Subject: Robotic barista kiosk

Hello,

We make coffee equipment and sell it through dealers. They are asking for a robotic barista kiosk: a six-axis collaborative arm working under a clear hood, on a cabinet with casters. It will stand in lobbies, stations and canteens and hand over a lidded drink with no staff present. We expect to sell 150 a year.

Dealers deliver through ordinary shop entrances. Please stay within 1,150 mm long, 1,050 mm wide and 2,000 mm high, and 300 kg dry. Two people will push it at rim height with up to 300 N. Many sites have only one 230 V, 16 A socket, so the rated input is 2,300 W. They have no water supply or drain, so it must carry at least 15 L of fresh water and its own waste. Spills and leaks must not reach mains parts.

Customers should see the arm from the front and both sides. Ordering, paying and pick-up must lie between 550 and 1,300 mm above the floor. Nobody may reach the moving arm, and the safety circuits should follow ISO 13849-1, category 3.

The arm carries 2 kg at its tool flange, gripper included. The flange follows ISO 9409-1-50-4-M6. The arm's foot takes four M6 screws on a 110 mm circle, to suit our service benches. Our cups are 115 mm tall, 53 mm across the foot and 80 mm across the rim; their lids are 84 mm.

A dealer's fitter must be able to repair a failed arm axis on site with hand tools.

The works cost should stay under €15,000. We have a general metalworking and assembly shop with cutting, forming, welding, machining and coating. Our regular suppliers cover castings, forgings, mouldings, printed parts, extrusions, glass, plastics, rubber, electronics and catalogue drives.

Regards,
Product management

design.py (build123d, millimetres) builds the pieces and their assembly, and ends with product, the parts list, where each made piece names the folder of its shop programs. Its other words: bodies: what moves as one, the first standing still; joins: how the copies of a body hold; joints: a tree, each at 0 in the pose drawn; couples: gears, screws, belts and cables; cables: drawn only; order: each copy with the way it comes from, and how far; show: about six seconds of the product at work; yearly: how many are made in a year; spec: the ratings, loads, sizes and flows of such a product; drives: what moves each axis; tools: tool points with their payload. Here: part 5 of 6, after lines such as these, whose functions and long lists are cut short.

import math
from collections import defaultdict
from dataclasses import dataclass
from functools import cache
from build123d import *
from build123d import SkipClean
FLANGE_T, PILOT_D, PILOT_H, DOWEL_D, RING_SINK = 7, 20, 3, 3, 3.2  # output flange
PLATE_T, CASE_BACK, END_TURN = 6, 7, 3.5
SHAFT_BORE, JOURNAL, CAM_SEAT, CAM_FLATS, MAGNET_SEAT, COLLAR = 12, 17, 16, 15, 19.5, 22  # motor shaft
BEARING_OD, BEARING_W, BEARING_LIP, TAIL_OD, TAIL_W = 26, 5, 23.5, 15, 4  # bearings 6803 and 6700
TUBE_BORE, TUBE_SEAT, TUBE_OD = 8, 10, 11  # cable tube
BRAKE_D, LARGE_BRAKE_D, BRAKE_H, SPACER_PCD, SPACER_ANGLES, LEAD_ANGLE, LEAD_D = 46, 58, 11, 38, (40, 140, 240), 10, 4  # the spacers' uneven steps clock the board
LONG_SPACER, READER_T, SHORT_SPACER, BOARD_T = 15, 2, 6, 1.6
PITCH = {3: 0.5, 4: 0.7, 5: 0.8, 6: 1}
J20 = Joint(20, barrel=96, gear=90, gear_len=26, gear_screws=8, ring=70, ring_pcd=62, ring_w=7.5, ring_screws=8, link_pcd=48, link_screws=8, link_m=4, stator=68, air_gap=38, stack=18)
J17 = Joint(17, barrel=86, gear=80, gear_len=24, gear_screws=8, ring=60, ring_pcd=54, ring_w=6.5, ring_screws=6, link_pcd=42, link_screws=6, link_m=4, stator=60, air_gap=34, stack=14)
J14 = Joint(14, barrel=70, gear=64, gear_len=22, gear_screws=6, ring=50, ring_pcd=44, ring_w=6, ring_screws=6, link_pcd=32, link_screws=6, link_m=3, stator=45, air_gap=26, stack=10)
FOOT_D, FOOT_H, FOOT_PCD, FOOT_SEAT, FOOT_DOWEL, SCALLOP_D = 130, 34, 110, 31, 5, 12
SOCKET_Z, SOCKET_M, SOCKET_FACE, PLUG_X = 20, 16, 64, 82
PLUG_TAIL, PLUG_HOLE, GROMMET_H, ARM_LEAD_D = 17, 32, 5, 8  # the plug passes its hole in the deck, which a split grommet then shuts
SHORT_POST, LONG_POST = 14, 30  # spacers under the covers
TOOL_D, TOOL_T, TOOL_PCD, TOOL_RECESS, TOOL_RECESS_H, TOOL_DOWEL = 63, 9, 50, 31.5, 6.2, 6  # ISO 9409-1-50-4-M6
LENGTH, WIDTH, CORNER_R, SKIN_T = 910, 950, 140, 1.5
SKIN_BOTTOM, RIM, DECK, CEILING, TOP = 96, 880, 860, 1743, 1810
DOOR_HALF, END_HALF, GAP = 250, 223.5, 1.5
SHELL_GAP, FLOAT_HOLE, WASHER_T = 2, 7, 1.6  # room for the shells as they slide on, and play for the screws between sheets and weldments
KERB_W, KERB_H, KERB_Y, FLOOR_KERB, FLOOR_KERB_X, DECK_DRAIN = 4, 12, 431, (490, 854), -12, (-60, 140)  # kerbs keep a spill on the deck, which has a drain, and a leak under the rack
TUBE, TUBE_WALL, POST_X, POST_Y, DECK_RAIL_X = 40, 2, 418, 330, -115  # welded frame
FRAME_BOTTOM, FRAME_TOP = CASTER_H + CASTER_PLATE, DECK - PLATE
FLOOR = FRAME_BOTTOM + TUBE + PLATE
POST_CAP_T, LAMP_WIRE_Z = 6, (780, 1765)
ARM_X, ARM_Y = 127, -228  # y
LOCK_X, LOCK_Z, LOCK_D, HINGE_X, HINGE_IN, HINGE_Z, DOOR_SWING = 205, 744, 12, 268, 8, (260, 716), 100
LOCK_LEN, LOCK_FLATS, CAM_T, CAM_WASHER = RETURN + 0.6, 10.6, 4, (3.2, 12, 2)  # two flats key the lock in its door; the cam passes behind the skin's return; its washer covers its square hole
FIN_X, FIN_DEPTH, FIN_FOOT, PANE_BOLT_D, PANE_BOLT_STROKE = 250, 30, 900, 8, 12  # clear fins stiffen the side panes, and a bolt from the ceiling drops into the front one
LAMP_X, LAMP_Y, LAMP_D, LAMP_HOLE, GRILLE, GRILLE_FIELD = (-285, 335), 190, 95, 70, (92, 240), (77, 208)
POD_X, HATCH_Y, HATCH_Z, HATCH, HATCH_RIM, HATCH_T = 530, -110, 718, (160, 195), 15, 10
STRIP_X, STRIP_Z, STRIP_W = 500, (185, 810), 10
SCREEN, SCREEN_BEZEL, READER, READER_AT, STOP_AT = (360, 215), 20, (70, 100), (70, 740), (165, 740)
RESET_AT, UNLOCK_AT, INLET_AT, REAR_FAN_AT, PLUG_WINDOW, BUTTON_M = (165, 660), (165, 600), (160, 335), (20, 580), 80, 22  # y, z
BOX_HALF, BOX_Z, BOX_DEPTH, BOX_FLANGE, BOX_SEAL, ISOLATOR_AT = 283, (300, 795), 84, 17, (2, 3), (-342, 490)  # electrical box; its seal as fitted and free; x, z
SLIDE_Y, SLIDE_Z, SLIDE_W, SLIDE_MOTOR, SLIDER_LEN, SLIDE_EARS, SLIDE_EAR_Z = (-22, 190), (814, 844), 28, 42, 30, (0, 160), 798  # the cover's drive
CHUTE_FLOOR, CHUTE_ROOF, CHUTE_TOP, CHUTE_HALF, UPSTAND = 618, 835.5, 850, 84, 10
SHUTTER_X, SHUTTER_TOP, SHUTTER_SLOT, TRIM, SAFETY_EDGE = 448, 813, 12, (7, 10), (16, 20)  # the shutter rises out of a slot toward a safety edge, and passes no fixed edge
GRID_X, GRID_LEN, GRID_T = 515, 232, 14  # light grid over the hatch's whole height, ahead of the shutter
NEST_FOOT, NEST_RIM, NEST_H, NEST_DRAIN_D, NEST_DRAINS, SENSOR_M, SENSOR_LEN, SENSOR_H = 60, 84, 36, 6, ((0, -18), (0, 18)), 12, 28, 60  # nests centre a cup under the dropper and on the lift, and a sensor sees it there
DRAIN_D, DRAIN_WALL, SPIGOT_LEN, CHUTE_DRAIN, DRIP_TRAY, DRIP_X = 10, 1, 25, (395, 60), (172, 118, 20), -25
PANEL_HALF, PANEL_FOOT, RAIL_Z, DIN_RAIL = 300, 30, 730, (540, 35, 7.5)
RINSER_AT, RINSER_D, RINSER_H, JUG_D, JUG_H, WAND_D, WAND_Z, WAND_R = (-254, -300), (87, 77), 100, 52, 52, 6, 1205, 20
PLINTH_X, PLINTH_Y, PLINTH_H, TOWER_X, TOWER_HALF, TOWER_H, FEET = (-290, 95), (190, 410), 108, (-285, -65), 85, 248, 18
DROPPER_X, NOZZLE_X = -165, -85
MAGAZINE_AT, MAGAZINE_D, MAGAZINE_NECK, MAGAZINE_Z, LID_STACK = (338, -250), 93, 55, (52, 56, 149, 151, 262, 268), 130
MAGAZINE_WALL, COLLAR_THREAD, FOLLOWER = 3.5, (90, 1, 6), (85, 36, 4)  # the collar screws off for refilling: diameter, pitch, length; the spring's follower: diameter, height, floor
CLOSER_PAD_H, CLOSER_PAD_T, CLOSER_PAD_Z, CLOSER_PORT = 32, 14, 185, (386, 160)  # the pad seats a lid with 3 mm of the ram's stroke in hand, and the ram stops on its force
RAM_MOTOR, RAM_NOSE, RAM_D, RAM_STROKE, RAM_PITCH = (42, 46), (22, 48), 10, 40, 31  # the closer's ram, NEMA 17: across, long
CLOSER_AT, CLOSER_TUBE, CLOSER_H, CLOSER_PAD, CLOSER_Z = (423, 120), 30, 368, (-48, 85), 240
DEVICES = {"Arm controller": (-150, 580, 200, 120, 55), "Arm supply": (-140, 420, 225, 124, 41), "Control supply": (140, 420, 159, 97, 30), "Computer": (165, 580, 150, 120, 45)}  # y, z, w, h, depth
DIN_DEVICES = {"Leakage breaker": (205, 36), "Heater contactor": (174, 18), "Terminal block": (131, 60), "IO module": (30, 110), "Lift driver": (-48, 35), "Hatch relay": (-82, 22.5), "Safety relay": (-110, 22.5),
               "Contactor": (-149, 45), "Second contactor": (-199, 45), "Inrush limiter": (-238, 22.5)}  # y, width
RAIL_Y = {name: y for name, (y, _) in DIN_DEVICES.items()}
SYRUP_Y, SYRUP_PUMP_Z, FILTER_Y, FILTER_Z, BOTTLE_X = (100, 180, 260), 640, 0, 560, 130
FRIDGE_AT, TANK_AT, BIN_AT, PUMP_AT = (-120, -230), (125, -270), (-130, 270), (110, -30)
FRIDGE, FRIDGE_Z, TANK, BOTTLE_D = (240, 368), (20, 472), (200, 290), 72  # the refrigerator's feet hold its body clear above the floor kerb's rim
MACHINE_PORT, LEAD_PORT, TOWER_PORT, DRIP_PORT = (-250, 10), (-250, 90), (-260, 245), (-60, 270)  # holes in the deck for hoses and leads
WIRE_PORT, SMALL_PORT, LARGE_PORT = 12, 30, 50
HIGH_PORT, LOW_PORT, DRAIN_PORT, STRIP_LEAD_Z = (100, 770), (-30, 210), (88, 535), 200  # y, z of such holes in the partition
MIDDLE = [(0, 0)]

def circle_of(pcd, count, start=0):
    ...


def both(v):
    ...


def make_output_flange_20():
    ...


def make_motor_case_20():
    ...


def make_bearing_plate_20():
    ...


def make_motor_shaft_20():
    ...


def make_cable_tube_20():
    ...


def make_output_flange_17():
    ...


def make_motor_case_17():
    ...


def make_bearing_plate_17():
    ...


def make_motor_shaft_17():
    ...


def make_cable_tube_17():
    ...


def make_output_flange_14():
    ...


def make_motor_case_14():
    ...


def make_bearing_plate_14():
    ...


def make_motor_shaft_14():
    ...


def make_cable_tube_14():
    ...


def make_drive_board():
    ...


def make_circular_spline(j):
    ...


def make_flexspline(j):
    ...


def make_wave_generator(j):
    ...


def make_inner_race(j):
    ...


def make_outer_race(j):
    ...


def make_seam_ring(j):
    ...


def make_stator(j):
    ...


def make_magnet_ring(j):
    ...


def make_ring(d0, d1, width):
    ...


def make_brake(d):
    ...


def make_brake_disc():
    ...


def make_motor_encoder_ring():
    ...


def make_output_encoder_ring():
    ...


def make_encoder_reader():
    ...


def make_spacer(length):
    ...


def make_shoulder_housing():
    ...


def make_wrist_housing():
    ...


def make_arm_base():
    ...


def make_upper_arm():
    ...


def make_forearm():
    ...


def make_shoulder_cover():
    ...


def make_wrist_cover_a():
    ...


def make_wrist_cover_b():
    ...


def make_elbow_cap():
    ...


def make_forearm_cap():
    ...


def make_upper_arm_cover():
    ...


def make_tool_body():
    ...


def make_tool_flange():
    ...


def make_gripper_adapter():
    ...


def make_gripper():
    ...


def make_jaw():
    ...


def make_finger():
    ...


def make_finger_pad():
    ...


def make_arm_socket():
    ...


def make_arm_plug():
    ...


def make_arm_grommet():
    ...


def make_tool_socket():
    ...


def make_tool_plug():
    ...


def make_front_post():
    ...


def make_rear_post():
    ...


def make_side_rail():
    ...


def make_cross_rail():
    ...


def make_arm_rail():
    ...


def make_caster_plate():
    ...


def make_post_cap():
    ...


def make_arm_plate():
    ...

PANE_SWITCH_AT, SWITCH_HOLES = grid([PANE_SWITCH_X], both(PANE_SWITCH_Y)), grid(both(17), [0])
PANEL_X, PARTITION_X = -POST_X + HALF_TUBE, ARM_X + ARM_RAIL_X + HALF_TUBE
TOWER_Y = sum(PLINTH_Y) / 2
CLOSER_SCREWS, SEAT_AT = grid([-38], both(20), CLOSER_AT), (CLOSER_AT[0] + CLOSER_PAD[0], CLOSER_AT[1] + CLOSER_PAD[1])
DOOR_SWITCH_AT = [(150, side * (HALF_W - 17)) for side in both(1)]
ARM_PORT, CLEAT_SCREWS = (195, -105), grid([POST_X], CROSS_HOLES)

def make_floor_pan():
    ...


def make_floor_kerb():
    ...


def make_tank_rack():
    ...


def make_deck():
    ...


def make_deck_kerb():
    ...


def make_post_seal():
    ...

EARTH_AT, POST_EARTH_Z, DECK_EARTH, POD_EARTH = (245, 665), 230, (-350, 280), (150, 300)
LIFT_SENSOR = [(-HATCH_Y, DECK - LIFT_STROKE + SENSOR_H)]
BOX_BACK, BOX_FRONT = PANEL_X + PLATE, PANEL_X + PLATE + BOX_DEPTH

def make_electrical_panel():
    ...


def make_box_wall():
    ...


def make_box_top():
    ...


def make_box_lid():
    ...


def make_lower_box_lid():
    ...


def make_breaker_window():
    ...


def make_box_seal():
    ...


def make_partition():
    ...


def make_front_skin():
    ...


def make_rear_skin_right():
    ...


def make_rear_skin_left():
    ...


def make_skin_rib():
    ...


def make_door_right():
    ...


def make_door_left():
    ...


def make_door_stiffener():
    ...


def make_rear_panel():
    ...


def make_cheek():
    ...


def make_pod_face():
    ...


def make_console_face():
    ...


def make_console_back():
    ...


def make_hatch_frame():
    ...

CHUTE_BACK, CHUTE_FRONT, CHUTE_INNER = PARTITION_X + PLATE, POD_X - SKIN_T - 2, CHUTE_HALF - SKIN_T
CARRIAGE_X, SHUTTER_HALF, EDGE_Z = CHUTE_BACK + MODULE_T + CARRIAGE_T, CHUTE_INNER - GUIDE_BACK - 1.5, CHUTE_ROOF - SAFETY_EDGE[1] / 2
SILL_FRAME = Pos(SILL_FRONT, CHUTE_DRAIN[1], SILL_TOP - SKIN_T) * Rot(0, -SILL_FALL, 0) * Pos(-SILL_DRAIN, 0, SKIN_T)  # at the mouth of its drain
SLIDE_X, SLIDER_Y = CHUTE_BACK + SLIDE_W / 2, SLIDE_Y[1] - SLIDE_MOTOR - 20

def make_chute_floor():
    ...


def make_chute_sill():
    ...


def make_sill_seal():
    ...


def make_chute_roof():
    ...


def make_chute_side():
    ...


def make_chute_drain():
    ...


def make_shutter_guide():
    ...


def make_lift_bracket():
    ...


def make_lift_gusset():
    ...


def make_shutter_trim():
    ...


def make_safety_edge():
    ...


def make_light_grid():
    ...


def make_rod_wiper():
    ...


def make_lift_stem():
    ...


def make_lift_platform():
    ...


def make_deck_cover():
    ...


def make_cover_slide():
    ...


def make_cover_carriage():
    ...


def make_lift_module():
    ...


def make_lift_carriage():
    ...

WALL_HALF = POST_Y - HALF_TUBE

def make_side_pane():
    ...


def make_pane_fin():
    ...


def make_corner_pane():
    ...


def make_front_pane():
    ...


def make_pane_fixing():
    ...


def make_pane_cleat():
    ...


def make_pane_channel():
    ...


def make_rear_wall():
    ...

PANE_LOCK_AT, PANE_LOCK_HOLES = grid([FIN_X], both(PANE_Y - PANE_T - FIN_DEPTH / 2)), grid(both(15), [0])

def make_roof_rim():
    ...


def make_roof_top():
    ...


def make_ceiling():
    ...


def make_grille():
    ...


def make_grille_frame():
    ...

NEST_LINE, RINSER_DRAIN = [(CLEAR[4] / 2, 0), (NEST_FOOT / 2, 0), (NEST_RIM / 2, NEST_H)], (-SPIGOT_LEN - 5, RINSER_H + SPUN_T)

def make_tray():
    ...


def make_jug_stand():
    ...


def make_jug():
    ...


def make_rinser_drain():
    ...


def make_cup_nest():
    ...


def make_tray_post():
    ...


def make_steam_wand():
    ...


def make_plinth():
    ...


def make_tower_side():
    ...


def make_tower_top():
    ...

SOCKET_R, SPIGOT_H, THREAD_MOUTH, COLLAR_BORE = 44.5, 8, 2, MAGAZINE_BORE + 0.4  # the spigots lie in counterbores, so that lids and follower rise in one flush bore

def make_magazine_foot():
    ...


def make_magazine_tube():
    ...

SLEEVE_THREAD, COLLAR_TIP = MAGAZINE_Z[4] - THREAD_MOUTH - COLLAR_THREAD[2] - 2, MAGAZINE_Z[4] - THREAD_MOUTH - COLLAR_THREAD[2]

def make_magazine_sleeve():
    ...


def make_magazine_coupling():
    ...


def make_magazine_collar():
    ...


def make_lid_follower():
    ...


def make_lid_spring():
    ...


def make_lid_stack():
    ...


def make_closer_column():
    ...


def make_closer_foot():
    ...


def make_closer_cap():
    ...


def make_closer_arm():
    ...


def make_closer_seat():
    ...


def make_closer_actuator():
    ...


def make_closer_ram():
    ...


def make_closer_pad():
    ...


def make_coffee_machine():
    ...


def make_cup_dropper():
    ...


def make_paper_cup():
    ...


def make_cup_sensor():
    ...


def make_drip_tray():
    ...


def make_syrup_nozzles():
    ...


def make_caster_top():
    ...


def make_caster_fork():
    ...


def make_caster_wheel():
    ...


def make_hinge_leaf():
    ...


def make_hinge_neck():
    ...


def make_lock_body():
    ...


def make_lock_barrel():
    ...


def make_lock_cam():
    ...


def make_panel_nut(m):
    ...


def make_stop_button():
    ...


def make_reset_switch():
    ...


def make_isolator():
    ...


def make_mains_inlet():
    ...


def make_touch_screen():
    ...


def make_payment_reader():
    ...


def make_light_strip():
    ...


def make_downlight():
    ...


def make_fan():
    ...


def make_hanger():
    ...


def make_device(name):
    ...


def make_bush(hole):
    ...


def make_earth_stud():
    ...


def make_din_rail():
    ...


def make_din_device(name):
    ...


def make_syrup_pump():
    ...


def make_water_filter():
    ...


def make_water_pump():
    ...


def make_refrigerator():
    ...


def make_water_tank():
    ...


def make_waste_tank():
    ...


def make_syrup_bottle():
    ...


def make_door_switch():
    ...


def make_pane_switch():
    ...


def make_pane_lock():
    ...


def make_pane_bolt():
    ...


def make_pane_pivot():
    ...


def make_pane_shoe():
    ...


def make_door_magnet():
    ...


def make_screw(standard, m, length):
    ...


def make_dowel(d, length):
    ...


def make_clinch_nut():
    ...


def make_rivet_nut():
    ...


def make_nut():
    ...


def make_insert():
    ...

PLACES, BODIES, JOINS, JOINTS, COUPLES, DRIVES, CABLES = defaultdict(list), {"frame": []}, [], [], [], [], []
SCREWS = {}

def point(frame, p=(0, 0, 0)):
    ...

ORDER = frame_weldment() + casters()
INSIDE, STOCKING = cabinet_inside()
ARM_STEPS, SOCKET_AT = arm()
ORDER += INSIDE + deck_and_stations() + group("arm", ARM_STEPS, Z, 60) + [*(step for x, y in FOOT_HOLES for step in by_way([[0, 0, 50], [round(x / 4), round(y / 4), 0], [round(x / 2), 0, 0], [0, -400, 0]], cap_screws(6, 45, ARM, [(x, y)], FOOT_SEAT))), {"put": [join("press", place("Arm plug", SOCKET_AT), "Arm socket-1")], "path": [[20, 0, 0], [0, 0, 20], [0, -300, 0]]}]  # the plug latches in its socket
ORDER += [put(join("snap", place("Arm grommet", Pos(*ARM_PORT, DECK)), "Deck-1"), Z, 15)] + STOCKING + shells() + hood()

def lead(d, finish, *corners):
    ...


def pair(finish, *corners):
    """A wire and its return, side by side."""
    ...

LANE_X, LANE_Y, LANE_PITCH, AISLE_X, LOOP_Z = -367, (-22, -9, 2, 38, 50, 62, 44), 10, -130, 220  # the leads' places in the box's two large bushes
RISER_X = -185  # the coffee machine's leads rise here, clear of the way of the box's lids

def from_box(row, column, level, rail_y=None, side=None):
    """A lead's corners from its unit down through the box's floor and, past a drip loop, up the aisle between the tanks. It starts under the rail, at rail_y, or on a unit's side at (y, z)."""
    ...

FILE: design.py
def kiosk_wiring():
    mains, earth, power, signal, safety, hose, waste = "grey plastic", "#58a838 plastic", "red plastic", "white plastic", "yellow plastic", "#e6eef0 plastic", "dark grey plastic"
    panel, top, bottom, nose = BOX_BACK, RAIL_Z + 42, RAIL_Z - 42, RAIL_Z - 22
    side, face = panel + 31, {name: panel + depth for name, (*_, depth) in DEVICES.items()}
    (iy, iz), (hy, hz), (ly, lz), (px, py), (mx, my), (tx, ty) = INLET_AT, HIGH_PORT, LOW_PORT, MACHINE_PORT, LEAD_PORT, TOWER_PORT

    breaker, heater, _, _, lift, hatch, guard, first, second, limiter = RAIL_Y.values()

    # Within the box
    lead(8, mains, (panel + 34, iy, iz), (-337, iy, iz), (-337, 258, iz), (-337, 258, ISOLATOR_AT[1] - 10))
    lead(6, mains, (-337, 258, ISOLATOR_AT[1] + 10), (-337, 258, 791), (side, breaker, 791), (side, breaker, top))
    lead(8, mains, (side, breaker, bottom), (side, breaker, 660), (side, 150, 660), (side, 150, bottom))
    lead(6, mains, (side, 131, top), (side, 131, 791), (side, heater, 791), (side, heater, top))
    lead(4, safety, (-380, guard, top), (-380, guard, 788), (-380, heater, 788), (-380, heater, top))
    for y, x in ((first, -370), (second, -360)):  # coils and mirror contacts
        lead(4, safety, (x, guard, top), (x, guard, 788), (x, y, 788), (x, y, top))
    lead(3, earth, (-380, iy + 11, iz), (-380, 262, iz), (-380, 262, 630), (panel + 2, EARTH_AT[0] + 2, EARTH_AT[1] - 4))
    lead(3, earth, (panel + 11, 160, bottom), (panel + 11, 160, EARTH_AT[1]), (panel + 11, 215, EARTH_AT[1]), (panel + 2, EARTH_AT[0] - 5, EARTH_AT[1]))
    lead(6, mains, (-335, 157, nose), (-335, 157, 440), (face["Control supply"], 157, 440))
    lead(6, mains, (-327, 112, nose), (-327, 112, 400), (-327, -150, 400), (face["Arm supply"], -150, 400))
    lead(6, power, (face["Arm supply"], limiter, 450), (-320, limiter, 450), (-320, limiter, 664), (-360, limiter, 664), (-360, limiter, bottom))
    lead(6, power, (-380, first, bottom), (-380, first, 640))
    lead(5, power, (-380, 75, 468.5), (-380, 75, bottom))
    lead(5, power, (-380, 140, 468.5), (-380, 140, 520))
    rail = list(DIN_DEVICES.values())[3:]
    for (y0, w0), (y1, w1) in zip(rail, rail[1:]):  # both 24 V rails from unit to unit, and the 48 V from the limiter through both contactors
        lead(5, power, (side, y0 - w0 / 2, RAIL_Z), (side, y1 + w1 / 2, RAIL_Z))
    for y in (hatch, guard):
        lead(4, safety, (-380, y, bottom), (-380, y, 640))
    lead(4, signal, (-370, 100, 640), (-370, 100, 652), (-370, 81, 676), (-370, 81, bottom))
    lead(4, signal, (-388, 90, 632), (-388, -50, 632))
    pair(power, (-378, 20, bottom), (-378, 20, REAR_FAN_AT[1] + 40))

    # Mains and earth beyond it
    lead(8, mains, (-326, heater, nose), (-326, heater, 420), (-336, 135, 375), (-336, 135, 240), (-270, my + 6, 240), (RISER_X, my + 6, 240), (RISER_X, my + 6, 825), (mx + 2, my + 6, 825), (mx + 2, my + 6, DECK))
    lead(6, mains, (-338, 123, nose), (-338, 123, 183), (-275, -100, 183), (-275, -100, 280), (FRIDGE_AT[0] - FRIDGE[0] / 2, -100, 280))
    lead(2, earth, (panel + 3, EARTH_AT[0] + 4, EARTH_AT[1]), (panel + 8, 270, EARTH_AT[1]), (panel + 8, 270, 312), (-348, 131, 312), (-348, 131, POST_EARTH_Z), (PANEL_X + 8, POST_Y - 2, POST_EARTH_Z))
    lead(2, earth, (PANEL_X + 8, POST_Y, POST_EARTH_Z + 2), (PANEL_X + 8, POST_Y, 700), (DECK_EARTH[0], 305, 790), (DECK_EARTH[0], 305, FRAME_TOP - 8), (DECK_EARTH[0], DECK_EARTH[1] + 2, FRAME_TOP - 8))
    lead(2, earth, (POST_X, WALL_HALF - 12, POD_EARTH[1]), (POST_X, *POD_EARTH), (POD_X - SKIN_T - 12, *POD_EARTH))

    # Arm, lift and computer
    plug_x, plug_z, (port_x, port_y) = ARM_X + PLUG_X, DECK + SOCKET_Z, ARM_PORT  # a bow of 130 mm between grommet and plug lets the plug be drawn
    lead(ARM_LEAD_D, "black plastic", *(way := from_box(0, 2, 640, side=(-50, 540))), (way[-1][0], port_y, 640), (port_x, port_y, 640), (port_x, port_y, plug_z + 15), (plug_x, ARM_Y + 55, plug_z), (plug_x, ARM_Y + PLUG_TAIL, plug_z))
    lead(5, "black plastic", *from_box(1, 0, 260, lift), (200, LANE_Y[1], 260), (235, ly, lz + 5), (294, ly, lz + 5), (294, HATCH_Y + 21, lz + 5))
    lead(4, signal, *from_box(5, 1, 230, side=(90, 545)), (RISER_X, my - 6, 230), (RISER_X, my - 6, 825), (mx - 4, my - 6, 825), (mx - 4, my - 6, DECK))
    lead(5, signal, *from_box(4, 1, hz + 5, side=(90, 600)), (-60, hy + 10, hz + 5), (485, hy + 10, hz + 5), (485, hy + 10, 1062))
    lead(4, signal, *from_box(4, 0, hz - 10, side=(90, 610)), (-60, hy - 2, hz - 10), (POD_X - 40, hy - 2, hz - 10))

    # Safety circuits
    lead(5, safety, *from_box(0, 1, hz + 5, guard - 5), (-60, -22, hz + 5), (100, hy - 12, hz + 5), (330, hy - 12, hz + 5), (380, hy - 12, STOP_AT[1]), (440, *STOP_AT), (POD_X - 40, *STOP_AT))
    for (y, upper), (_, lower) in ((STOP_AT, RESET_AT), (RESET_AT, UNLOCK_AT)):
        lead(4, safety, (POD_X - 30, y, upper - 11), (POD_X - 30, y, lower + 11))
    for (x, y), (column, z, rail_y) in zip(DOOR_SWITCH_AT, ((1, 795, guard + 5), (2, 801, guard))):
        lead(4, safety, *from_box(1, column, z, rail_y), (x, LANE_Y[1], z), (x, y, z), (x, y, FRAME_TOP - 16))
    for (x, y), (to_x, to_y) in zip(PANE_SWITCH_AT, DOOR_SWITCH_AT):
        lead(4, safety, (x, y, DECK - 6), (x, y, 822), (to_x + 15, to_y, 822), (to_x + 15, to_y, FRAME_TOP - 16))
    (low, high), lock_x, lock_y = LAMP_WIRE_Z, FIN_X - 22, PANE_LOCK_AT[1][1]
    up_the_post = lambda dy: [(-200, POST_Y + dy, low), (-POST_X, POST_Y + dy, low), (-POST_X, POST_Y + dy, high), (-330, POST_Y + dy, high), (-150, lock_y + dy, high), (lock_x, lock_y + dy, high)]
    lead(4, safety, *from_box(0, 3, 790, guard), (-160, 300, 790), *up_the_post(-1.8))  # the locks' contacts
    lead(3, power, (POD_X - 36, *UNLOCK_AT), (350, *UNLOCK_AT), (350, hy - 13, hz - 7), (180, hy - 13, hz - 7), (180, POST_Y + 2.2, low), *up_the_post(2.2)[1:])  # and their solenoids
    for d, finish, z in ((4, safety, high + 15), (3, power, high + 20)):
        lead(d, finish, (lock_x, lock_y, z), (190, lock_y, z), (190, -lock_y, z), (lock_x, -lock_y, z))
    near, far = (HATCH_Y + v for v in both(CHUTE_HALF + GRID_T / 2))
    lead(4, safety, *from_box(1, 3, hz + 14, hatch - 5), (60, hy, hz + 14), (470, hy, hz + 14), (470, far, hz + 14), (GRID_X - 10, far, hz + 14))
    lead(4, safety, (GRID_X - 10, near, 810), (480, near, 810), (480, near, 846), (480, far, 846), (480, far, 810), (GRID_X - 10, far, 810))
    lead(4, safety, *from_box(0, 0, hz - 2, hatch + 5), (-100, -22, hz - 2), (100, hy + 14, hz - 2), (SHUTTER_X, hy + 14, hz - 2), (SHUTTER_X, hy + 14, EDGE_Z), (SHUTTER_X, HATCH_Y + CHUTE_INNER - 0.5, EDGE_Z))

    # The IO module's inputs and outputs
    tower_top, sensor_y, sensor_z = DECK + PLINTH_H + TOWER_H, TOWER_Y + TOWER_HALF + 21, DECK + PLINTH_H + SENSOR_H
    pair(signal, *from_box(2, 0, 712), (TANK_AT[0] - 65, 2, 712), (TANK_AT[0] - 65, TANK_AT[1] + 110, 712), (TANK_AT[0] - 65, TANK_AT[1] + 110, FLOOR + 400))
    pair(signal, *from_box(2, 1, 500), (-105, 20, 500), (-105, 160, 500), (-105, 160, FLOOR + 300))
    pair(signal, *from_box(6, 2, 240), (-215, LANE_Y[6], 240), (-215, LANE_Y[6], 330), (-215, FRIDGE_AT[1] + FRIDGE[1] / 2, 330))
    lead(4, signal, *from_box(2, 3, z := LIFT_SENSOR[0][1]), (-185, 2, z), (-185, HATCH_Y, z), (CHUTE_BACK + SKIN_T - SENSOR_LEN, HATCH_Y, z))
    lead(4, signal, *from_box(4, 3, 738), (-160, 150, 738), (-175, ty + 20, 775), (tx - 4, ty + 20, 775), (tx - 4, ty + 7, 805), (tx - 4, ty + 7, sensor_z), (-300, ty + 7, sensor_z), (-300, sensor_y, sensor_z), (sum(TOWER_X) / 2 - 6, sensor_y, sensor_z))
    lead(4, power, *from_box(4, 2, 745), (-150, 140, 745), (-165, 225, 783), (tx - 7, 225, 783), (tx - 7, ty, 805), (tx - 7, ty, tower_top + 25), (DROPPER_X - 62, ty, tower_top + 25))
    for finish, start, dy in ((power, [(-352, hatch, bottom), (-352, hatch, 646), (-352, LANE_Y[5], 646), *from_box(5, 2, 722)[1:]], 5), (signal, from_box(5, 3, 728), 10)):  # the cover's supply, from the hatch relay, and its bus
        x, z = SLIDE_X + 15 - 2 * dy, hz - 23 + dy
        lead(4, finish, *start, (-110, hy + dy, start[-1][2]), (-60, hy + dy, z), (x, hy + dy, z), (x, SLIDE_Y[1] - 12, z), (x, SLIDE_Y[1] - 12, SLIDE_Z[0]))
    (x, y), z, beside = CLOSER_PORT, DECK + CLOSER_Z + 25, (CLOSER_AT[0] - CLOSER_TUBE / 2 - 4, CLOSER_AT[1] + 5)  # both go on to the ram
    lead(4, "black plastic", (CHUTE_BACK + SLIDE_W, y, sum(SLIDE_Z) / 2), (x, y, sum(SLIDE_Z) / 2), (x, y, DECK + 18), (*beside, DECK + 18), (*beside, z), (SEAT_AT[0], y, z), (SEAT_AT[0], SEAT_AT[1] - RAM_MOTOR[0] / 2, z))
    lead(5, power, *from_box(3, 0, 190), (0, 38, 190), (0, PUMP_AT[1], 190), (PUMP_AT[0] - 70, PUMP_AT[1], 190))
    lead(4, power, *from_box(3, 3, 720), (240, 38, 720), (240, 38, SYRUP_PUMP_Z), (240, SYRUP_Y[0] - 20, SYRUP_PUMP_Z))
    for y0, y1 in zip(SYRUP_Y, SYRUP_Y[1:]):
        lead(4, power, (240, y0 + 20, SYRUP_PUMP_Z), (240, y1 - 20, SYRUP_PUMP_Z))
    for s, column, z in ((-1, 1, lz - 8), (1, 2, lz - 3)):
        y = ly + 6 * s
        pair(power, *from_box(3, column, z), (210, 38, z), (210, y, z), (STRIP_X, y, z), (STRIP_X, y + 60 * s, STRIP_LEAD_Z), (STRIP_X, s * (END_HALF + SKIN_T), STRIP_LEAD_Z))
    lead(5, power, *from_box(2, 2, low), (-185, 2, low), (-185, -POST_Y, low), (-POST_X, -POST_Y, low), (-POST_X, -POST_Y, high), (LAMP_X[0], -POST_Y, high), (LAMP_X[0], -LAMP_Y - 32, high))
    for s in both(1):
        for x in LAMP_X:
            pair(power, (x, s * (LAMP_Y - 32), high), (x, s * 40, high))
        pair(power, (LAMP_X[0] + 32, s * LAMP_Y, high), (LAMP_X[1] - 32, s * LAMP_Y, high))

    # Hoses: tank, pump, filter, coffee machine; milk; syrups
    head = PUMP_AT[0] + 50
    lead(8, hose, (*TANK_AT, FLOOR + 20), (*TANK_AT, 603), (head, -95, 603), (head, -95, 190), (head, PUMP_AT[1] - 32, 190))
    lead(6, hose, (head, PUMP_AT[1] + 10, FLOOR + 72), (head, PUMP_AT[1] + 10, FILTER_Z), (PARTITION_X - 85, PUMP_AT[1] + 10, FILTER_Z))
    lead(6, hose, (PARTITION_X - 85, 20, FILTER_Z), (150, 20, FILTER_Z), (150, 20, 680), (-200, 20, 680), (-200, 20, 825), (px + 10, py - 10, 825), (px + 10, py - 10, DECK))
    lead(6, hose, (-200, -150, FLOOR + FRIDGE_Z[1]), (-200, -150, 815), (px - 2, py - 16, 815), (px - 2, py - 16, DECK))
    for k, y in enumerate(SYRUP_Y):
        x, to, z = PARTITION_X - 71, ty + 7 * (k - 1), tower_top - 13
        lead(4, hose, (BOTTLE_X, y, FLOOR + 12), (BOTTLE_X, y, SYRUP_PUMP_Z), (x - 11, y, SYRUP_PUMP_Z))
        lead(4, hose, (x, y, SYRUP_PUMP_Z + 23), (x, y, 690), (tx + 4, to, 690), (tx + 4, to, z), (NOZZLE_X - 15, to, z))

    # Drains, all downhill into the waste tank: coffee machine, rinsing jug, drip tray, deck, chute and sill
    mouths, end = [(BIN_AT[0] + x, BIN_AT[1] + y) for x, y in circle_of(30, 6)], FLOOR + 290
    lead(10, waste, (px + 10, py + 10, DECK), (px + 10, py + 10, 806), (*mouths[2], 800), (*mouths[2], end))
    lead(12, waste, (*RINSER_AT, DECK + RINSER_DRAIN[0]), (*RINSER_AT, 770), (-225, -150, 740), (-225, 150, 660), (*mouths[3], 600), (*mouths[3], end))
    lead(12, waste, (*DRIP_PORT, DECK + PLINTH_H - DRIP_TRAY[2] - SPIGOT_LEN), (*DRIP_PORT, 670), (*mouths[1], 600), (*mouths[1], end))
    spigot, (dy, dz) = (CHUTE_DRAIN[0], HATCH_Y + CHUTE_DRAIN[1]), DRAIN_PORT
    lead(12, waste, (*spigot, CHUTE_FLOOR + SKIN_T - SPIGOT_LEN), (*spigot, dz + 12), (330, dy - 7, dz + 3), (230, dy - 7, dz - 2), (150, dy - 24, dz - 5), (60, dy - 24, dz - 9), (*mouths[5], dz - 20), (*mouths[5], end))
    lead(12, waste, *(point(Pos(0, HATCH_Y) * SILL_FRAME, (0, 0, -down)) for down in (SPIGOT_LEN, 66)), (345, dy + 7, dz + 3), (230, dy + 7, dz - 2), (150, dy - 10, dz - 5), (70, dy - 10, dz - 9), (*mouths[0], dz - 20), (*mouths[0], end))
    lead(12, waste, (*DECK_DRAIN, DECK - SPIGOT_LEN), (*DECK_DRAIN, 640), (*mouths[4], 580), (*mouths[4], end))


kiosk_wiring()

if __name__ == "__main__":
    assembly = Compound(children=[
        *[at * make_rear_post() for at in PLACES["Rear post"]],  # Rear post
        *[at * make_front_post() for at in PLACES["Front post"]],  # Front post
        *[at * make_side_rail() for at in PLACES["Side rail"]],  # Side rail
        *[at * make_cross_rail() for at in PLACES["Cross rail"]],  # Cross rail
        *[at * make_arm_rail() for at in PLACES["Arm rail"]],  # Arm rail
        *[at * make_caster_plate() for at in PLACES["Caster plate"]],  # Caster plate
        *[at * make_post_cap() for at in PLACES["Post cap"]],  # Post cap
        PLACES["Arm plate"][0] * make_arm_plate(),  # Arm plate-1
        *[at * make_earth_stud() for at in PLACES["Earth stud"]],  # Earth stud
        *[at * make_rivet_nut() for at in PLACES["Rivet nut"]],  # Rivet nut
        *[at * make_caster_top() for at in PLACES["Caster top"]],  # Caster top
        *[at * make_caster_fork() for at in PLACES["Caster fork"]],  # Caster fork
        *[at * make_caster_wheel() for at in PLACES["Caster wheel"]],  # Caster wheel
        *[at * make_screw("ISO7380", 6, 10) for at in PLACES["Button screw M6x10, thread lock"]],  # Button screw M6x10, thread lock
        PLACES["Floor pan"][0] * make_floor_pan(),  # Floor pan-1
        PLACES["Floor kerb"][0] * make_floor_kerb(),  # Floor kerb-1
        PLACES["Tank rack"][0] * make_tank_rack(),  # Tank rack-1
        *[at * make_clinch_nut() for at in PLACES["Clinch nut"]],  # Clinch nut
        *[at * make_clinch_nut() for at in PLACES["Hardened clinch nut"]],  # Hardened clinch nut
        *[at * make_bush(WIRE_PORT) for at in PLACES["Bush 12"]],  # Bush 12
        *[at * make_screw("ISO7380", 4, 12) for at in PLACES["Button screw M4x12, thread lock"]],  # Button screw M4x12, thread lock
        PLACES["Electrical panel"][0] * make_electrical_panel(),  # Electrical panel-1
        PLACES["Box wall"][0] * make_box_wall(),  # Box wall-1
        PLACES["Box lid"][0] * make_box_lid(),  # Box lid-1
        PLACES["Lower box lid"][0] * make_lower_box_lid(),  # Lower box lid-1
        PLACES["Box top"][0] * make_box_top(),  # Box top-1
        PLACES["Breaker window"][0] * make_breaker_window(),  # Breaker window-1
        PLACES["Box seal"][0] * make_box_seal(),  # Box seal-1
        PLACES["DIN rail"][0] * make_din_rail(),  # DIN rail-1
        *[at * make_bush(SMALL_PORT) for at in PLACES["Bush 30"]],  # Bush 30
        *[at * make_screw("ISO7380", 4, 8) for at in PLACES["Button screw M4x8, thread lock"]],  # Button screw M4x8, thread lock
        PLACES["Arm controller"][0] * make_device("Arm controller"),  # Arm controller-1
        PLACES["Arm supply"][0] * make_device("Arm supply"),  # Arm supply-1
        PLACES["Control supply"][0] * make_device("Control supply"),  # Control supply-1
        PLACES["Computer"][0] * make_device("Computer"),  # Computer-1
        PLACES["Leakage breaker"][0] * make_din_device("Leakage breaker"),  # Leakage breaker-1
        PLACES["Terminal block"][0] * make_din_device("Terminal block"),  # Terminal block-1
        PLACES["IO module"][0] * make_din_device("IO module"),  # IO module-1
        PLACES["Lift driver"][0] * make_din_device("Lift driver"),  # Lift driver-1
        PLACES["Hatch relay"][0] * make_din_device("Hatch relay"),  # Hatch relay-1
        PLACES["Safety relay"][0] * make_din_device("Safety relay"),  # Safety relay-1
        PLACES["Contactor"][0] * make_din_device("Contactor"),  # Contactor-1
        PLACES["Second contactor"][0] * make_din_device("Second contactor"),  # Second contactor-1
        PLACES["Heater contactor"][0] * make_din_device("Heater contactor"),  # Heater contactor-1
        PLACES["Inrush limiter"][0] * make_din_device("Inrush limiter"),  # Inrush limiter-1
        PLACES["Earth lug"][0] * make_ring(4.3, 10, 1),  # Earth lug-1
        PLACES["Partition"][0] * make_partition(),  # Partition-1
        *[at * make_bush(LARGE_PORT) for at in PLACES["Bush 50"]],  # Bush 50
        PLACES["Chute floor"][0] * make_chute_floor(),  # Chute floor-1
        PLACES["Chute sill"][0] * make_chute_sill(),  # Chute sill-1
        PLACES["Sill seal"][0] * make_sill_seal(),  # Sill seal-1
        *[at * make_shutter_guide() for at in PLACES["Shutter guide"]],  # Shutter guide
        PLACES["Chute roof"][0] * make_chute_roof(),  # Chute roof-1
        *[at * make_chute_drain() for at in PLACES["Chute drain"]],  # Chute drain
        *[at * make_rod_wiper() for at in PLACES["Rod wiper"]],  # Rod wiper
        PLACES["Safety edge"][0] * make_safety_edge(),  # Safety edge-1
        *[at * make_cup_sensor() for at in PLACES["Cup sensor"]],  # Cup sensor
        *[at * make_chute_side() for at in PLACES["Chute side"]],  # Chute side
        *[at * make_light_grid() for at in PLACES["Light grid"]],  # Light grid
        PLACES["Lift module"][0] * make_lift_module(),  # Lift module-1
        PLACES["Lift carriage"][0] * make_lift_carriage(),  # Lift carriage-1
        PLACES["Lift bracket"][0] * make_lift_bracket(),  # Lift bracket-1
        *[at * make_lift_gusset() for at in PLACES["Lift gusset"]],  # Lift gusset
        PLACES["Shutter trim"][0] * make_shutter_trim(),  # Shutter trim-1
        *[at * make_lift_stem() for at in PLACES["Lift stem"]],  # Lift stem
        *[at * make_screw("ISO7380", 6, 12) for at in PLACES["Button screw M6x12, thread lock"]],  # Button screw M6x12, thread lock
        PLACES["Lift platform"][0] * make_lift_platform(),  # Lift platform-1
        PLACES["Cover slide"][0] * make_cover_slide(),  # Cover slide-1
        PLACES["Cover carriage"][0] * make_cover_carriage(),  # Cover carriage-1
        PLACES["Deck cover"][0] * make_deck_cover(),  # Deck cover-1
        *[at * make_cup_nest() for at in PLACES["Cup nest"]],  # Cup nest
        *[at * make_ring(4.3, 12, WASHER_T) for at in PLACES["Washer"]],  # Washer
        *[at * make_screw("ISO10642", 6, 16) for at in PLACES["Countersunk screw M6x16, thread lock"]],  # Countersunk screw M6x16, thread lock
        PLACES["Water pump"][0] * make_water_pump(),  # Water pump-1
        *[at * make_syrup_pump() for at in PLACES["Syrup pump"]],  # Syrup pump
        PLACES["Water filter"][0] * make_water_filter(),  # Water filter-1
        PLACES["Refrigerator"][0] * make_refrigerator(),  # Refrigerator-1
        PLACES["Water tank"][0] * make_water_tank(),  # Water tank-1
        PLACES["Waste tank"][0] * make_waste_tank(),  # Waste tank-1
        *[at * make_syrup_bottle() for at in PLACES["Syrup bottle"]],  # Syrup bottle
        PLACES["Arm base"][0] * make_arm_base(),  # Arm base-1
        PLACES["Arm socket"][0] * make_arm_socket(),  # Arm socket-1
        *[at * make_motor_case_20() for at in PLACES["Motor case 20"]],  # Motor case 20
        *[at * make_motor_shaft_20() for at in PLACES["Motor shaft 20"]],  # Motor shaft 20
        *[at * make_stator(J20) for at in PLACES["Stator 20"]],  # Stator 20
        *[at * make_magnet_ring(J20) for at in PLACES["Magnet ring 20"]],  # Magnet ring 20
        *[at * make_ring(20, BEARING_OD, BEARING_W) for at in PLACES["Motor bearing outer ring"]],  # Motor bearing outer ring
        *[at * make_ring(JOURNAL, 19.9, BEARING_W) for at in PLACES["Motor bearing inner ring"]],  # Motor bearing inner ring
        *[at * make_bearing_plate_20() for at in PLACES["Bearing plate 20"]],  # Bearing plate 20
        *[at * make_brake(LARGE_BRAKE_D) for at in PLACES["Large brake"]],  # Large brake
        *[at * make_brake_disc() for at in PLACES["Large brake disc"]],  # Large brake disc
        *[at * make_flexspline(J20) for at in PLACES["Flexspline 20"]],  # Flexspline 20
        *[at * make_outer_race(J20) for at in PLACES["Outer race 20"]],  # Outer race 20
        *[at * make_wave_generator(J20) for at in PLACES["Wave generator 20"]],  # Wave generator 20
        *[at * make_circular_spline(J20) for at in PLACES["Circular spline 20"]],  # Circular spline 20
        *[at * make_inner_race(J20) for at in PLACES["Inner race 20"]],  # Inner race 20
        *[at * make_output_flange_20() for at in PLACES["Output flange 20"]],  # Output flange 20
        *[at * make_cable_tube_20() for at in PLACES["Cable tube 20"]],  # Cable tube 20
        *[at * make_dowel(DOWEL_D, 10) for at in PLACES["Flange dowel"]],  # Flange dowel
        *[at * make_ring(11.8, TAIL_OD, TAIL_W) for at in PLACES["Tail bearing outer ring"]],  # Tail bearing outer ring
        *[at * make_ring(TUBE_SEAT, 11.7, TAIL_W) for at in PLACES["Tail bearing inner ring"]],  # Tail bearing inner ring
        *[at * make_motor_encoder_ring() for at in PLACES["Motor encoder ring"]],  # Motor encoder ring
        *[at * make_output_encoder_ring() for at in PLACES["Output encoder ring"]],  # Output encoder ring
        *[at * make_seam_ring(J20) for at in PLACES["Seam ring 20"]],  # Seam ring 20
        *[at * make_ring(3.4, LEAD_D - 0.04, CASE_BACK) for at in PLACES["Lead sleeve"]],  # Lead sleeve
        *[at * make_ring(22, 25.7, 1) for at in PLACES["Wave spring"]],  # Wave spring
        *[at * make_screw("ISO4762", 3, 16) for at in PLACES["Cap screw M3x16, thread lock"]],  # Cap screw M3x16, thread lock
        *[at * make_spacer(15) for at in PLACES["Spacer 15"]],  # Spacer 15
        *[at * make_screw("ISO4762", 3, 25) for at in PLACES["Cap screw M3x25, thread lock"]],  # Cap screw M3x25, thread lock
        *[at * make_encoder_reader() for at in PLACES["Encoder reader"]],  # Encoder reader
        *[at * make_spacer(6) for at in PLACES["Spacer 6"]],  # Spacer 6
        *[at * make_drive_board() for at in PLACES["Drive board"]],  # Drive board
        *[at * make_screw("ISO4762", 3, 6) for at in PLACES["Cap screw M3x6, thread lock"]],  # Cap screw M3x6, thread lock
        PLACES["Shoulder housing"][0] * make_shoulder_housing(),  # Shoulder housing-1
        *[at * make_screw("ISO4762", 4, 12) for at in PLACES["Cap screw M4x12, thread lock"]],  # Cap screw M4x12, thread lock
        *[at * make_spacer(30) for at in PLACES["Spacer 30"]],  # Spacer 30
        PLACES["Shoulder cover"][0] * make_shoulder_cover(),  # Shoulder cover-1
        *[at * make_screw("ISO7380", 3, 6) for at in PLACES["Button screw M3x6, thread lock"]],  # Button screw M3x6, thread lock
        PLACES["Upper arm"][0] * make_upper_arm(),  # Upper arm-1
        PLACES["Motor case 17"][0] * make_motor_case_17(),  # Motor case 17-1
        PLACES["Motor shaft 17"][0] * make_motor_shaft_17(),  # Motor shaft 17-1
        PLACES["Stator 17"][0] * make_stator(J17),  # Stator 17-1
        PLACES["Magnet ring 17"][0] * make_magnet_ring(J17),  # Magnet ring 17-1
        PLACES["Bearing plate 17"][0] * make_bearing_plate_17(),  # Bearing plate 17-1
        *[at * make_brake(BRAKE_D) for at in PLACES["Brake"]],  # Brake
        *[at * make_brake_disc() for at in PLACES["Brake disc"]],  # Brake disc
        PLACES["Flexspline 17"][0] * make_flexspline(J17),  # Flexspline 17-1
        PLACES["Outer race 17"][0] * make_outer_race(J17),  # Outer race 17-1
        PLACES["Wave generator 17"][0] * make_wave_generator(J17),  # Wave generator 17-1
        PLACES["Circular spline 17"][0] * make_circular_spline(J17),  # Circular spline 17-1
        PLACES["Inner race 17"][0] * make_inner_race(J17),  # Inner race 17-1
        PLACES["Output flange 17"][0] * make_output_flange_17(),  # Output flange 17-1
        PLACES["Cable tube 17"][0] * make_cable_tube_17(),  # Cable tube 17-1
        PLACES["Seam ring 17"][0] * make_seam_ring(J17),  # Seam ring 17-1
        PLACES["Upper arm cover"][0] * make_upper_arm_cover(),  # Upper arm cover-1
        *[at * make_insert() for at in PLACES["Insert"]],  # Insert
        *[at * make_screw("ISO10642", 3, 8) for at in PLACES["Countersunk screw M3x8, thread lock"]],  # Countersunk screw M3x8, thread lock
        PLACES["Forearm"][0] * make_forearm(),  # Forearm-1
        *[at * make_motor_case_14() for at in PLACES["Motor case 14"]],  # Motor case 14
        *[at * make_motor_shaft_14() for at in PLACES["Motor shaft 14"]],  # Motor shaft 14
        *[at * make_stator(J14) for at in PLACES["Stator 14"]],  # Stator 14
        *[at * make_magnet_ring(J14) for at in PLACES["Magnet ring 14"]],  # Magnet ring 14
        *[at * make_bearing_plate_14() for at in PLACES["Bearing plate 14"]],  # Bearing plate 14
        *[at * make_flexspline(J14) for at in PLACES["Flexspline 14"]],  # Flexspline 14
        *[at * make_outer_race(J14) for at in PLACES["Outer race 14"]],  # Outer race 14
        *[at * make_wave_generator(J14) for at in PLACES["Wave generator 14"]],  # Wave generator 14
        *[at * make_circular_spline(J14) for at in PLACES["Circular spline 14"]],  # Circular spline 14
        *[at * make_inner_race(J14) for at in PLACES["Inner race 14"]],  # Inner race 14
        *[at * make_output_flange_14() for at in PLACES["Output flange 14"]],  # Output flange 14
        *[at * make_cable_tube_14() for at in PLACES["Cable tube 14"]],  # Cable tube 14
        *[at * make_seam_ring(J14) for at in PLACES["Seam ring 14"]],  # Seam ring 14
        PLACES["Elbow cap"][0] * make_elbow_cap(),  # Elbow cap-1
        PLACES["Forearm cap"][0] * make_forearm_cap(),  # Forearm cap-1
        *[at * make_wrist_housing() for at in PLACES["Wrist housing"]],  # Wrist housing
        *[at * make_screw("ISO4762", 3, 12) for at in PLACES["Cap screw M3x12, thread lock"]],  # Cap screw M3x12, thread lock
        *[at * make_spacer(14) for at in PLACES["Spacer 14"]],  # Spacer 14
        PLACES["Wrist cover A"][0] * make_wrist_cover_a(),  # Wrist cover A-1
        PLACES["Wrist cover B"][0] * make_wrist_cover_b(),  # Wrist cover B-1
        PLACES["Tool body"][0] * make_tool_body(),  # Tool body-1
        PLACES["Tool flange"][0] * make_tool_flange(),  # Tool flange-1
        PLACES["Tool converter"][0] * make_dowel(34, 5),  # Tool converter-1
        PLACES["Gripper adapter"][0] * make_gripper_adapter(),  # Gripper adapter-1
        PLACES["Tool dowel"][0] * make_dowel(TOOL_DOWEL, 12),  # Tool dowel-1
        PLACES["Tool socket"][0] * make_tool_socket(),  # Tool socket-1
        PLACES["Tool plug"][0] * make_tool_plug(),  # Tool plug-1
        PLACES["Gripper"][0] * make_gripper(),  # Gripper-1
        *[at * make_jaw() for at in PLACES["Jaw"]],  # Jaw
        *[at * make_screw("ISO4762", 4, 30) for at in PLACES["Cap screw M4x30, thread lock"]],  # Cap screw M4x30, thread lock
        *[at * make_finger() for at in PLACES["Finger"]],  # Finger
        *[at * make_finger_pad() for at in PLACES["Finger pad"]],  # Finger pad
        PLACES["Deck"][0] * make_deck(),  # Deck-1
        *[at * make_deck_kerb() for at in PLACES["Deck kerb"]],  # Deck kerb
        *[at * make_post_seal() for at in PLACES["Post seal"]],  # Post seal
        *[at * make_pane_cleat() for at in PLACES["Pane cleat"]],  # Pane cleat

        *[at * make_screw("ISO7380", 4, 16) for at in PLACES["Button screw M4x16, thread lock"]],  # Button screw M4x16, thread lock
        *[at * make_dowel(FOOT_DOWEL, 16) for at in PLACES["Foot dowel"]],  # Foot dowel
        PLACES["Jug stand"][0] * make_jug_stand(),  # Jug stand-1
        *[at * make_door_switch() for at in PLACES["Door switch"]],  # Door switch
        PLACES["Magazine foot"][0] * make_magazine_foot(),  # Magazine foot-1
        PLACES["Tray post"][0] * make_tray_post(),  # Tray post-1
        *[at * make_pane_switch() for at in PLACES["Pane switch"]],  # Pane switch
        PLACES["Coffee machine"][0] * make_coffee_machine(),  # Coffee machine-1
        PLACES["Jug"][0] * make_jug(),  # Jug-1
        PLACES["Rinser drain"][0] * make_rinser_drain(),  # Rinser drain-1
        PLACES["Steam wand"][0] * make_steam_wand(),  # Steam wand-1
        PLACES["Tray"][0] * make_tray(),  # Tray-1
        PLACES["Plinth"][0] * make_plinth(),  # Plinth-1
        PLACES["Drip tray"][0] * make_drip_tray(),  # Drip tray-1
        *[at * make_tower_side() for at in PLACES["Tower side"]],  # Tower side
        PLACES["Tower top"][0] * make_tower_top(),  # Tower top-1
        PLACES["Cup dropper"][0] * make_cup_dropper(),  # Cup dropper-1
        PLACES["Syrup nozzles"][0] * make_syrup_nozzles(),  # Syrup nozzles-1
        PLACES["Paper cup"][0] * make_paper_cup(),  # Paper cup-1
        PLACES["Magazine tube"][0] * make_magazine_tube(),  # Magazine tube-1
        PLACES["Magazine coupling"][0] * make_magazine_coupling(),  # Magazine coupling-1
        PLACES["Magazine sleeve"][0] * make_magazine_sleeve(),  # Magazine sleeve-1
        PLACES["Magazine collar"][0] * make_magazine_collar(),  # Magazine collar-1
        PLACES["Lid spring"][0] * make_lid_spring(),  # Lid spring-1
        PLACES["Lid follower"][0] * make_lid_follower(),  # Lid follower-1
        PLACES["Lid stack"][0] * make_lid_stack(),  # Lid stack-1
        PLACES["Closer column"][0] * make_closer_column(),  # Closer column-1
        PLACES["Closer foot"][0] * make_closer_foot(),  # Closer foot-1
        PLACES["Closer cap"][0] * make_closer_cap(),  # Closer cap-1
        PLACES["Closer arm"][0] * make_closer_arm(),  # Closer arm-1
        PLACES["Closer pad"][0] * make_closer_pad(),  # Closer pad-1
        PLACES["Closer seat"][0] * make_closer_seat(),  # Closer seat-1
        PLACES["Closer actuator"][0] * make_closer_actuator(),  # Closer actuator-1
        PLACES["Closer ram"][0] * make_closer_ram(),  # Closer ram-1
        *[at * make_screw("ISO4762", 3, 10) for at in PLACES["Cap screw M3x10, thread lock"]],  # Cap screw M3x10, thread lock
        *[at * make_screw("ISO4762", 6, 45) for at in PLACES["Cap screw M6x45, thread lock"]],  # Cap screw M6x45, thread lock
        PLACES["Arm plug"][0] * make_arm_plug(),  # Arm plug-1
        PLACES["Arm grommet"][0] * make_arm_grommet(),  # Arm grommet-1
        PLACES["Rear panel"][0] * make_rear_panel(),  # Rear panel-1
        *[at * make_fan() for at in PLACES["Fan"]],  # Fan
        *[at * make_nut() for at in PLACES["Nut"]],  # Nut
        PLACES["Rear skin right"][0] * make_rear_skin_right(),  # Rear skin right-1
        *[at * make_skin_rib() for at in PLACES["Skin rib"]],  # Skin rib
        *[at * make_hinge_leaf() for at in PLACES["Hinge leaf"]],  # Hinge leaf
        *[at * make_hinge_neck() for at in PLACES["Hinge neck"]],  # Hinge neck
        PLACES["Door right"][0] * make_door_right(),  # Door right-1
        *[at * make_door_stiffener() for at in PLACES["Door stiffener"]],  # Door stiffener
        *[at * make_lock_body() for at in PLACES["Lock body"]],  # Lock body
        *[at * make_lock_barrel() for at in PLACES["Lock barrel"]],  # Lock barrel
        *[at * make_door_magnet() for at in PLACES["Door magnet"]],  # Door magnet
        *[at * make_panel_nut(LOCK_D) for at in PLACES["Lock nut"]],  # Lock nut
        *[at * make_lock_cam() for at in PLACES["Lock cam"]],  # Lock cam
        *[at * make_ring(*CAM_WASHER) for at in PLACES["Cam washer"]],  # Cam washer
        *[at * make_screw("ISO7380", 3, 10) for at in PLACES["Button screw M3x10, thread lock"]],  # Button screw M3x10, thread lock
        PLACES["Rear skin left"][0] * make_rear_skin_left(),  # Rear skin left-1
        PLACES["Door left"][0] * make_door_left(),  # Door left-1
        PLACES["Isolator"][0] * make_isolator(),  # Isolator-1
        PLACES["Mains inlet"][0] * make_mains_inlet(),  # Mains inlet-1
        *[at * make_panel_nut(BUTTON_M) for at in PLACES["Panel nut"]],  # Panel nut
        *[at * make_cheek() for at in PLACES["Cheek"]],  # Cheek
        PLACES["Pod face"][0] * make_pod_face(),  # Pod face-1
        PLACES["Console face"][0] * make_console_face(),  # Console face-1
        PLACES["Console back"][0] * make_console_back(),  # Console back-1
        *[at * make_light_strip() for at in PLACES["Light strip"]],  # Light strip
        PLACES["Touch screen"][0] * make_touch_screen(),  # Touch screen-1
        PLACES["Payment reader"][0] * make_payment_reader(),  # Payment reader-1
        PLACES["Stop button"][0] * make_stop_button(),  # Stop button-1
        PLACES["Reset switch"][0] * make_reset_switch(),  # Reset switch-1
        PLACES["Unlock switch"][0] * make_reset_switch(),  # Unlock switch-1
        PLACES["Hatch frame"][0] * make_hatch_frame(),  # Hatch frame-1
        *[at * make_front_skin() for at in PLACES["Front skin"]],  # Front skin
        *[at * make_pane_channel() for at in PLACES["Pane channel"]],  # Pane channel
        PLACES["Front pane"][0] * make_front_pane(),  # Front pane-1
        *[at * make_pane_fixing() for at in PLACES["Pane fixing"]],  # Pane fixing
        *[at * make_corner_pane() for at in PLACES["Corner pane"]],  # Corner pane
        PLACES["Rear wall"][0] * make_rear_wall(),  # Rear wall-1
        *[at * make_pane_pivot() for at in PLACES["Pane pivot"]],  # Pane pivot
        *[at * make_screw("ISO7380", 4, 10) for at in PLACES["Button screw M4x10, thread lock"]],  # Button screw M4x10, thread lock
        *[at * make_side_pane() for at in PLACES["Side pane"]],  # Side pane
        *[at * make_pane_fin() for at in PLACES["Pane fin"]],  # Pane fin
        *[at * make_pane_shoe() for at in PLACES["Pane shoe"]],  # Pane shoe
        PLACES["Roof top"][0] * make_roof_top(),  # Roof top-1
        *[at * make_roof_rim() for at in PLACES["Roof rim"]],  # Roof rim
        PLACES["Ceiling"][0] * make_ceiling(),  # Ceiling-1
        *[at * make_pane_lock() for at in PLACES["Pane lock"]],  # Pane lock
        *[at * make_pane_bolt() for at in PLACES["Pane bolt"]],  # Pane bolt
        *[at * make_downlight() for at in PLACES["Downlight"]],  # Downlight
        *[at * make_grille() for at in PLACES["Grille"]],  # Grille
        *[at * make_grille_frame() for at in PLACES["Grille frame"]],  # Grille frame
        *[at * make_hanger() for at in PLACES["Hanger"]],  # Hanger
    ])


def made(material, finish, **more):
    return {"material": material, "finish": finish, **more}


def bought(name, finish, grams, **more):
    return {"bought": name, "finish": finish, "grams": grams, **more}


def threads(m, ends, male=False, pitch=None):
    return [{"male": male, "d": m, "pitch": pitch or PITCH[m], "from": list(a), "to": list(b)} for a, b in ends]


def tapped(m, points, z0, z1, **more):
    return threads(m, [((*p, z0), (*p, z1)) for p in points], **more)


ALU, CAST, STEEL, SHEET, STAINLESS = "aluminium 6061-T6", "aluminium A356", "mild steel S235", "steel DC01", "stainless steel 304"
WHITE, BLUE, NAVY, DARK, BRUSHED = "#f0ece6 paint", "#4a6896 paint", "#232c4a paint", "#26262e paint", "stainless steel"
GEAR_GRAMS, STATOR_GRAMS, MAGNET_GRAMS, MOTOR_WATTS = {20: 810, 17: 570, 14: 360}, {20: 250, 17: 165, 14: 75}, {20: 100, 17: 60, 14: 15}, {20: 200, 17: 130, 14: 60}
MADE = {
    **dict.fromkeys(["Arm base", "Shoulder housing", "Upper arm", "Forearm", "Wrist housing"], made(CAST, WHITE)),
    **dict.fromkeys(["Upper arm cover", "Shoulder cover", "Wrist cover A", "Wrist cover B"], made("PA12", BLUE)),
    **dict.fromkeys(["Elbow cap", "Forearm cap"], made("PA12", WHITE)),
    **{f"{piece} {j.size}": made(ALU, "aluminium") for j in (J20, J17, J14) for piece in ("Output flange", "Motor case", "Bearing plate")},
    **{f"Motor shaft {j.size}": made("steel C45", "blackened steel") for j in (J20, J17, J14)},
    **{f"Cable tube {j.size}": made("stainless steel 303", BRUSHED) for j in (J20, J17, J14)},
    **dict.fromkeys(["Tool body", "Tool flange", "Gripper adapter", "Finger", "Lift stem", "Lift platform"], made(ALU, "aluminium")),
    **dict.fromkeys(["Tray post", "Magazine foot", "Magazine coupling"], made(ALU, "#26262e anodised aluminium")),
    **dict.fromkeys(["Front post", "Rear post", "Side rail", "Cross rail", "Arm rail", "Arm plate", "Caster plate", "Post cap", "Closer column", "Closer foot", "Closer cap", "Closer arm"], made(STEEL, DARK)),
    **dict.fromkeys(["Front skin", "Rear skin right", "Rear skin left", "Skin rib", "Door right", "Door left", "Door stiffener", "Rear panel", "Cheek", "Pod face", "Console face", "Console back", "Roof rim", "Roof top"], made(SHEET, NAVY)),
    **dict.fromkeys(["Rear wall", "Plinth", "Tower side", "Tower top"], made(SHEET, DARK)),
    **dict.fromkeys(["Ceiling", "Grille", "Grille frame"], made(SHEET, "#6a6478 paint")),
    **dict.fromkeys(["Floor pan", "Tank rack", "Deck", "Deck cover", "Chute floor", "Chute sill", "Chute roof", "Chute side", "Chute drain", "Lift bracket", "Lift gusset", "Cup nest", "Closer seat", "Pane cleat", "Tray", "Jug stand", "Jug", "Rinser drain", "Steam wand"], made(STAINLESS, BRUSHED)),
    "Magazine tube": made(STAINLESS, "#5a5258 paint"), "Magazine sleeve": made(STAINLESS, "#5a5258 paint", threads=tapped(COLLAR_THREAD[0], MIDDLE, MAGAZINE_Z[4] - THREAD_MOUTH, SLEEVE_THREAD, pitch=COLLAR_THREAD[1])),
    **dict.fromkeys(["Electrical panel", "Box wall", "Box top", "Box lid", "Lower box lid", "Partition"], made("galvanised steel DX51D", "zinc steel")),
    **dict.fromkeys(["Side pane", "Pane fin", "Corner pane", "Front pane"], made("acrylic", "clear")),
    "Hatch frame": made("acrylic", "#dde4f4 plastic"), "Magazine collar": made(ALU, "aluminium", threads=tapped(COLLAR_THREAD[0], MIDDLE, COLLAR_TIP, COLLAR_TIP + COLLAR_THREAD[2], male=True, pitch=COLLAR_THREAD[1])),
    **dict.fromkeys(["Closer pad", "Lid follower", "Shutter guide"], made("acetal (POM)", "black plastic")), "Finger pad": made("foam", "grey rubber"), "Drive board": made("FR4", "green plastic"),
}
BOUGHT = {name: {"bought": f"{standard} M{m}x{length}"} for name, (standard, m, length) in SCREWS.items()}
for j in (J20, J17, J14):
    n, face = j.size, -FLANGE_T - j.ring_w
    gear = lambda share, **more: bought(f"strain wave reducer size {n}, ratio 100, hollow hat type with crossed-roller bearing{', in the slim 64 mm ring that its maker builds to order' * (j is J14)}", "steel", round(share * GEAR_GRAMS[n]), material="steel", **more)
    motor = lambda grams, finish: bought(f"frameless servo motor {j.stator} x {j.stack}, 48 V {MOTOR_WATTS[n]} W", finish, grams[n])
    BOUGHT |= {f"Flexspline {n}": gear(0.13), f"Outer race {n}": gear(0.35), f"Wave generator {n}": gear(0.12), f"Circular spline {n}": gear(0.13), f"Inner race {n}": gear(0.27, threads=tapped(3, j.ring_holes, face, face - 8)),
               f"Stator {n}": motor(STATOR_GRAMS, "copper"), f"Magnet ring {n}": motor(MAGNET_GRAMS, "dark grey paint"), f"Seam ring {n}": bought(f"axial lip seal {j.gear} x {j.barrel - 1} x 3, NBR, greased", "#303a50 rubber", 3, material="rubber NBR")}
for length in (LONG_SPACER, SHORT_SPACER, SHORT_POST, LONG_POST):
    BOUGHT[f"Spacer {length}"] = bought(f"hexagon spacer M3 x {length}, male and female", "brass", round(0.16 * length, 1), material="brass", threads=tapped(3, MIDDLE, 0, -6, male=True) + tapped(3, MIDDLE, length, length - 5))
BRAKE, LARGE_BRAKE = "spring-applied holding brake 0.5 N m, 48 V 4 W", "spring-applied holding brake 0.9 N m, 48 V 5 W"
ENCODER, TAIL = "dual magnetic ring encoder, 19 bit absolute", "ball bearing 6700, 10 x 15 x 4"
GRIPPER = "electric parallel gripper with servo motor, rack and pinion, 24 V 20 W, 140 N, 26 mm stroke, with encoder and brake"
LIFT = "ball screw linear module 40, 250 mm stroke, with 24 V 60 W closed-loop stepper motor, encoder and brake"
SLIDE = "miniature lead screw linear module 28, 130 mm stroke, with 24 V 10 W closed-loop stepper motor, encoder and RS-485 driver, 25 N"
RAM = "captive lead screw linear actuator NEMA 17, 40 mm stroke, with 24 V 12 W closed-loop stepper motor, encoder and RS-485 driver, 100 N"
CASTER, HINGE, LOCK = "swivel caster 75 mm, 120 kg, polyurethane, with brake", "concealed goose-neck hinge, weld-on", "miniature cam lock M12"
PIVOT, PANE_LOCK = "clamp-on pivot hinge for a 5 mm pane", "solenoid guard lock 24 V 6 W, 8 mm bolt, 12 mm stroke, spring to lock, with two monitoring contacts and a latching key release"
PANEL_THREAD = tapped(BUTTON_M, MIDDLE, 0, -36, male=True, pitch=1)
BOUGHT |= {
    **dict.fromkeys(["Motor bearing outer ring", "Motor bearing inner ring"], {"bought": "BEARING 6803"}),
    **dict.fromkeys(["Tail bearing outer ring", "Tail bearing inner ring"], bought(TAIL, "steel", 1, material="steel")),
    "Wave spring": bought("wave spring 25.7 x 22, free height 1.8, fitted 1", "steel", 0.5, material="spring steel"),
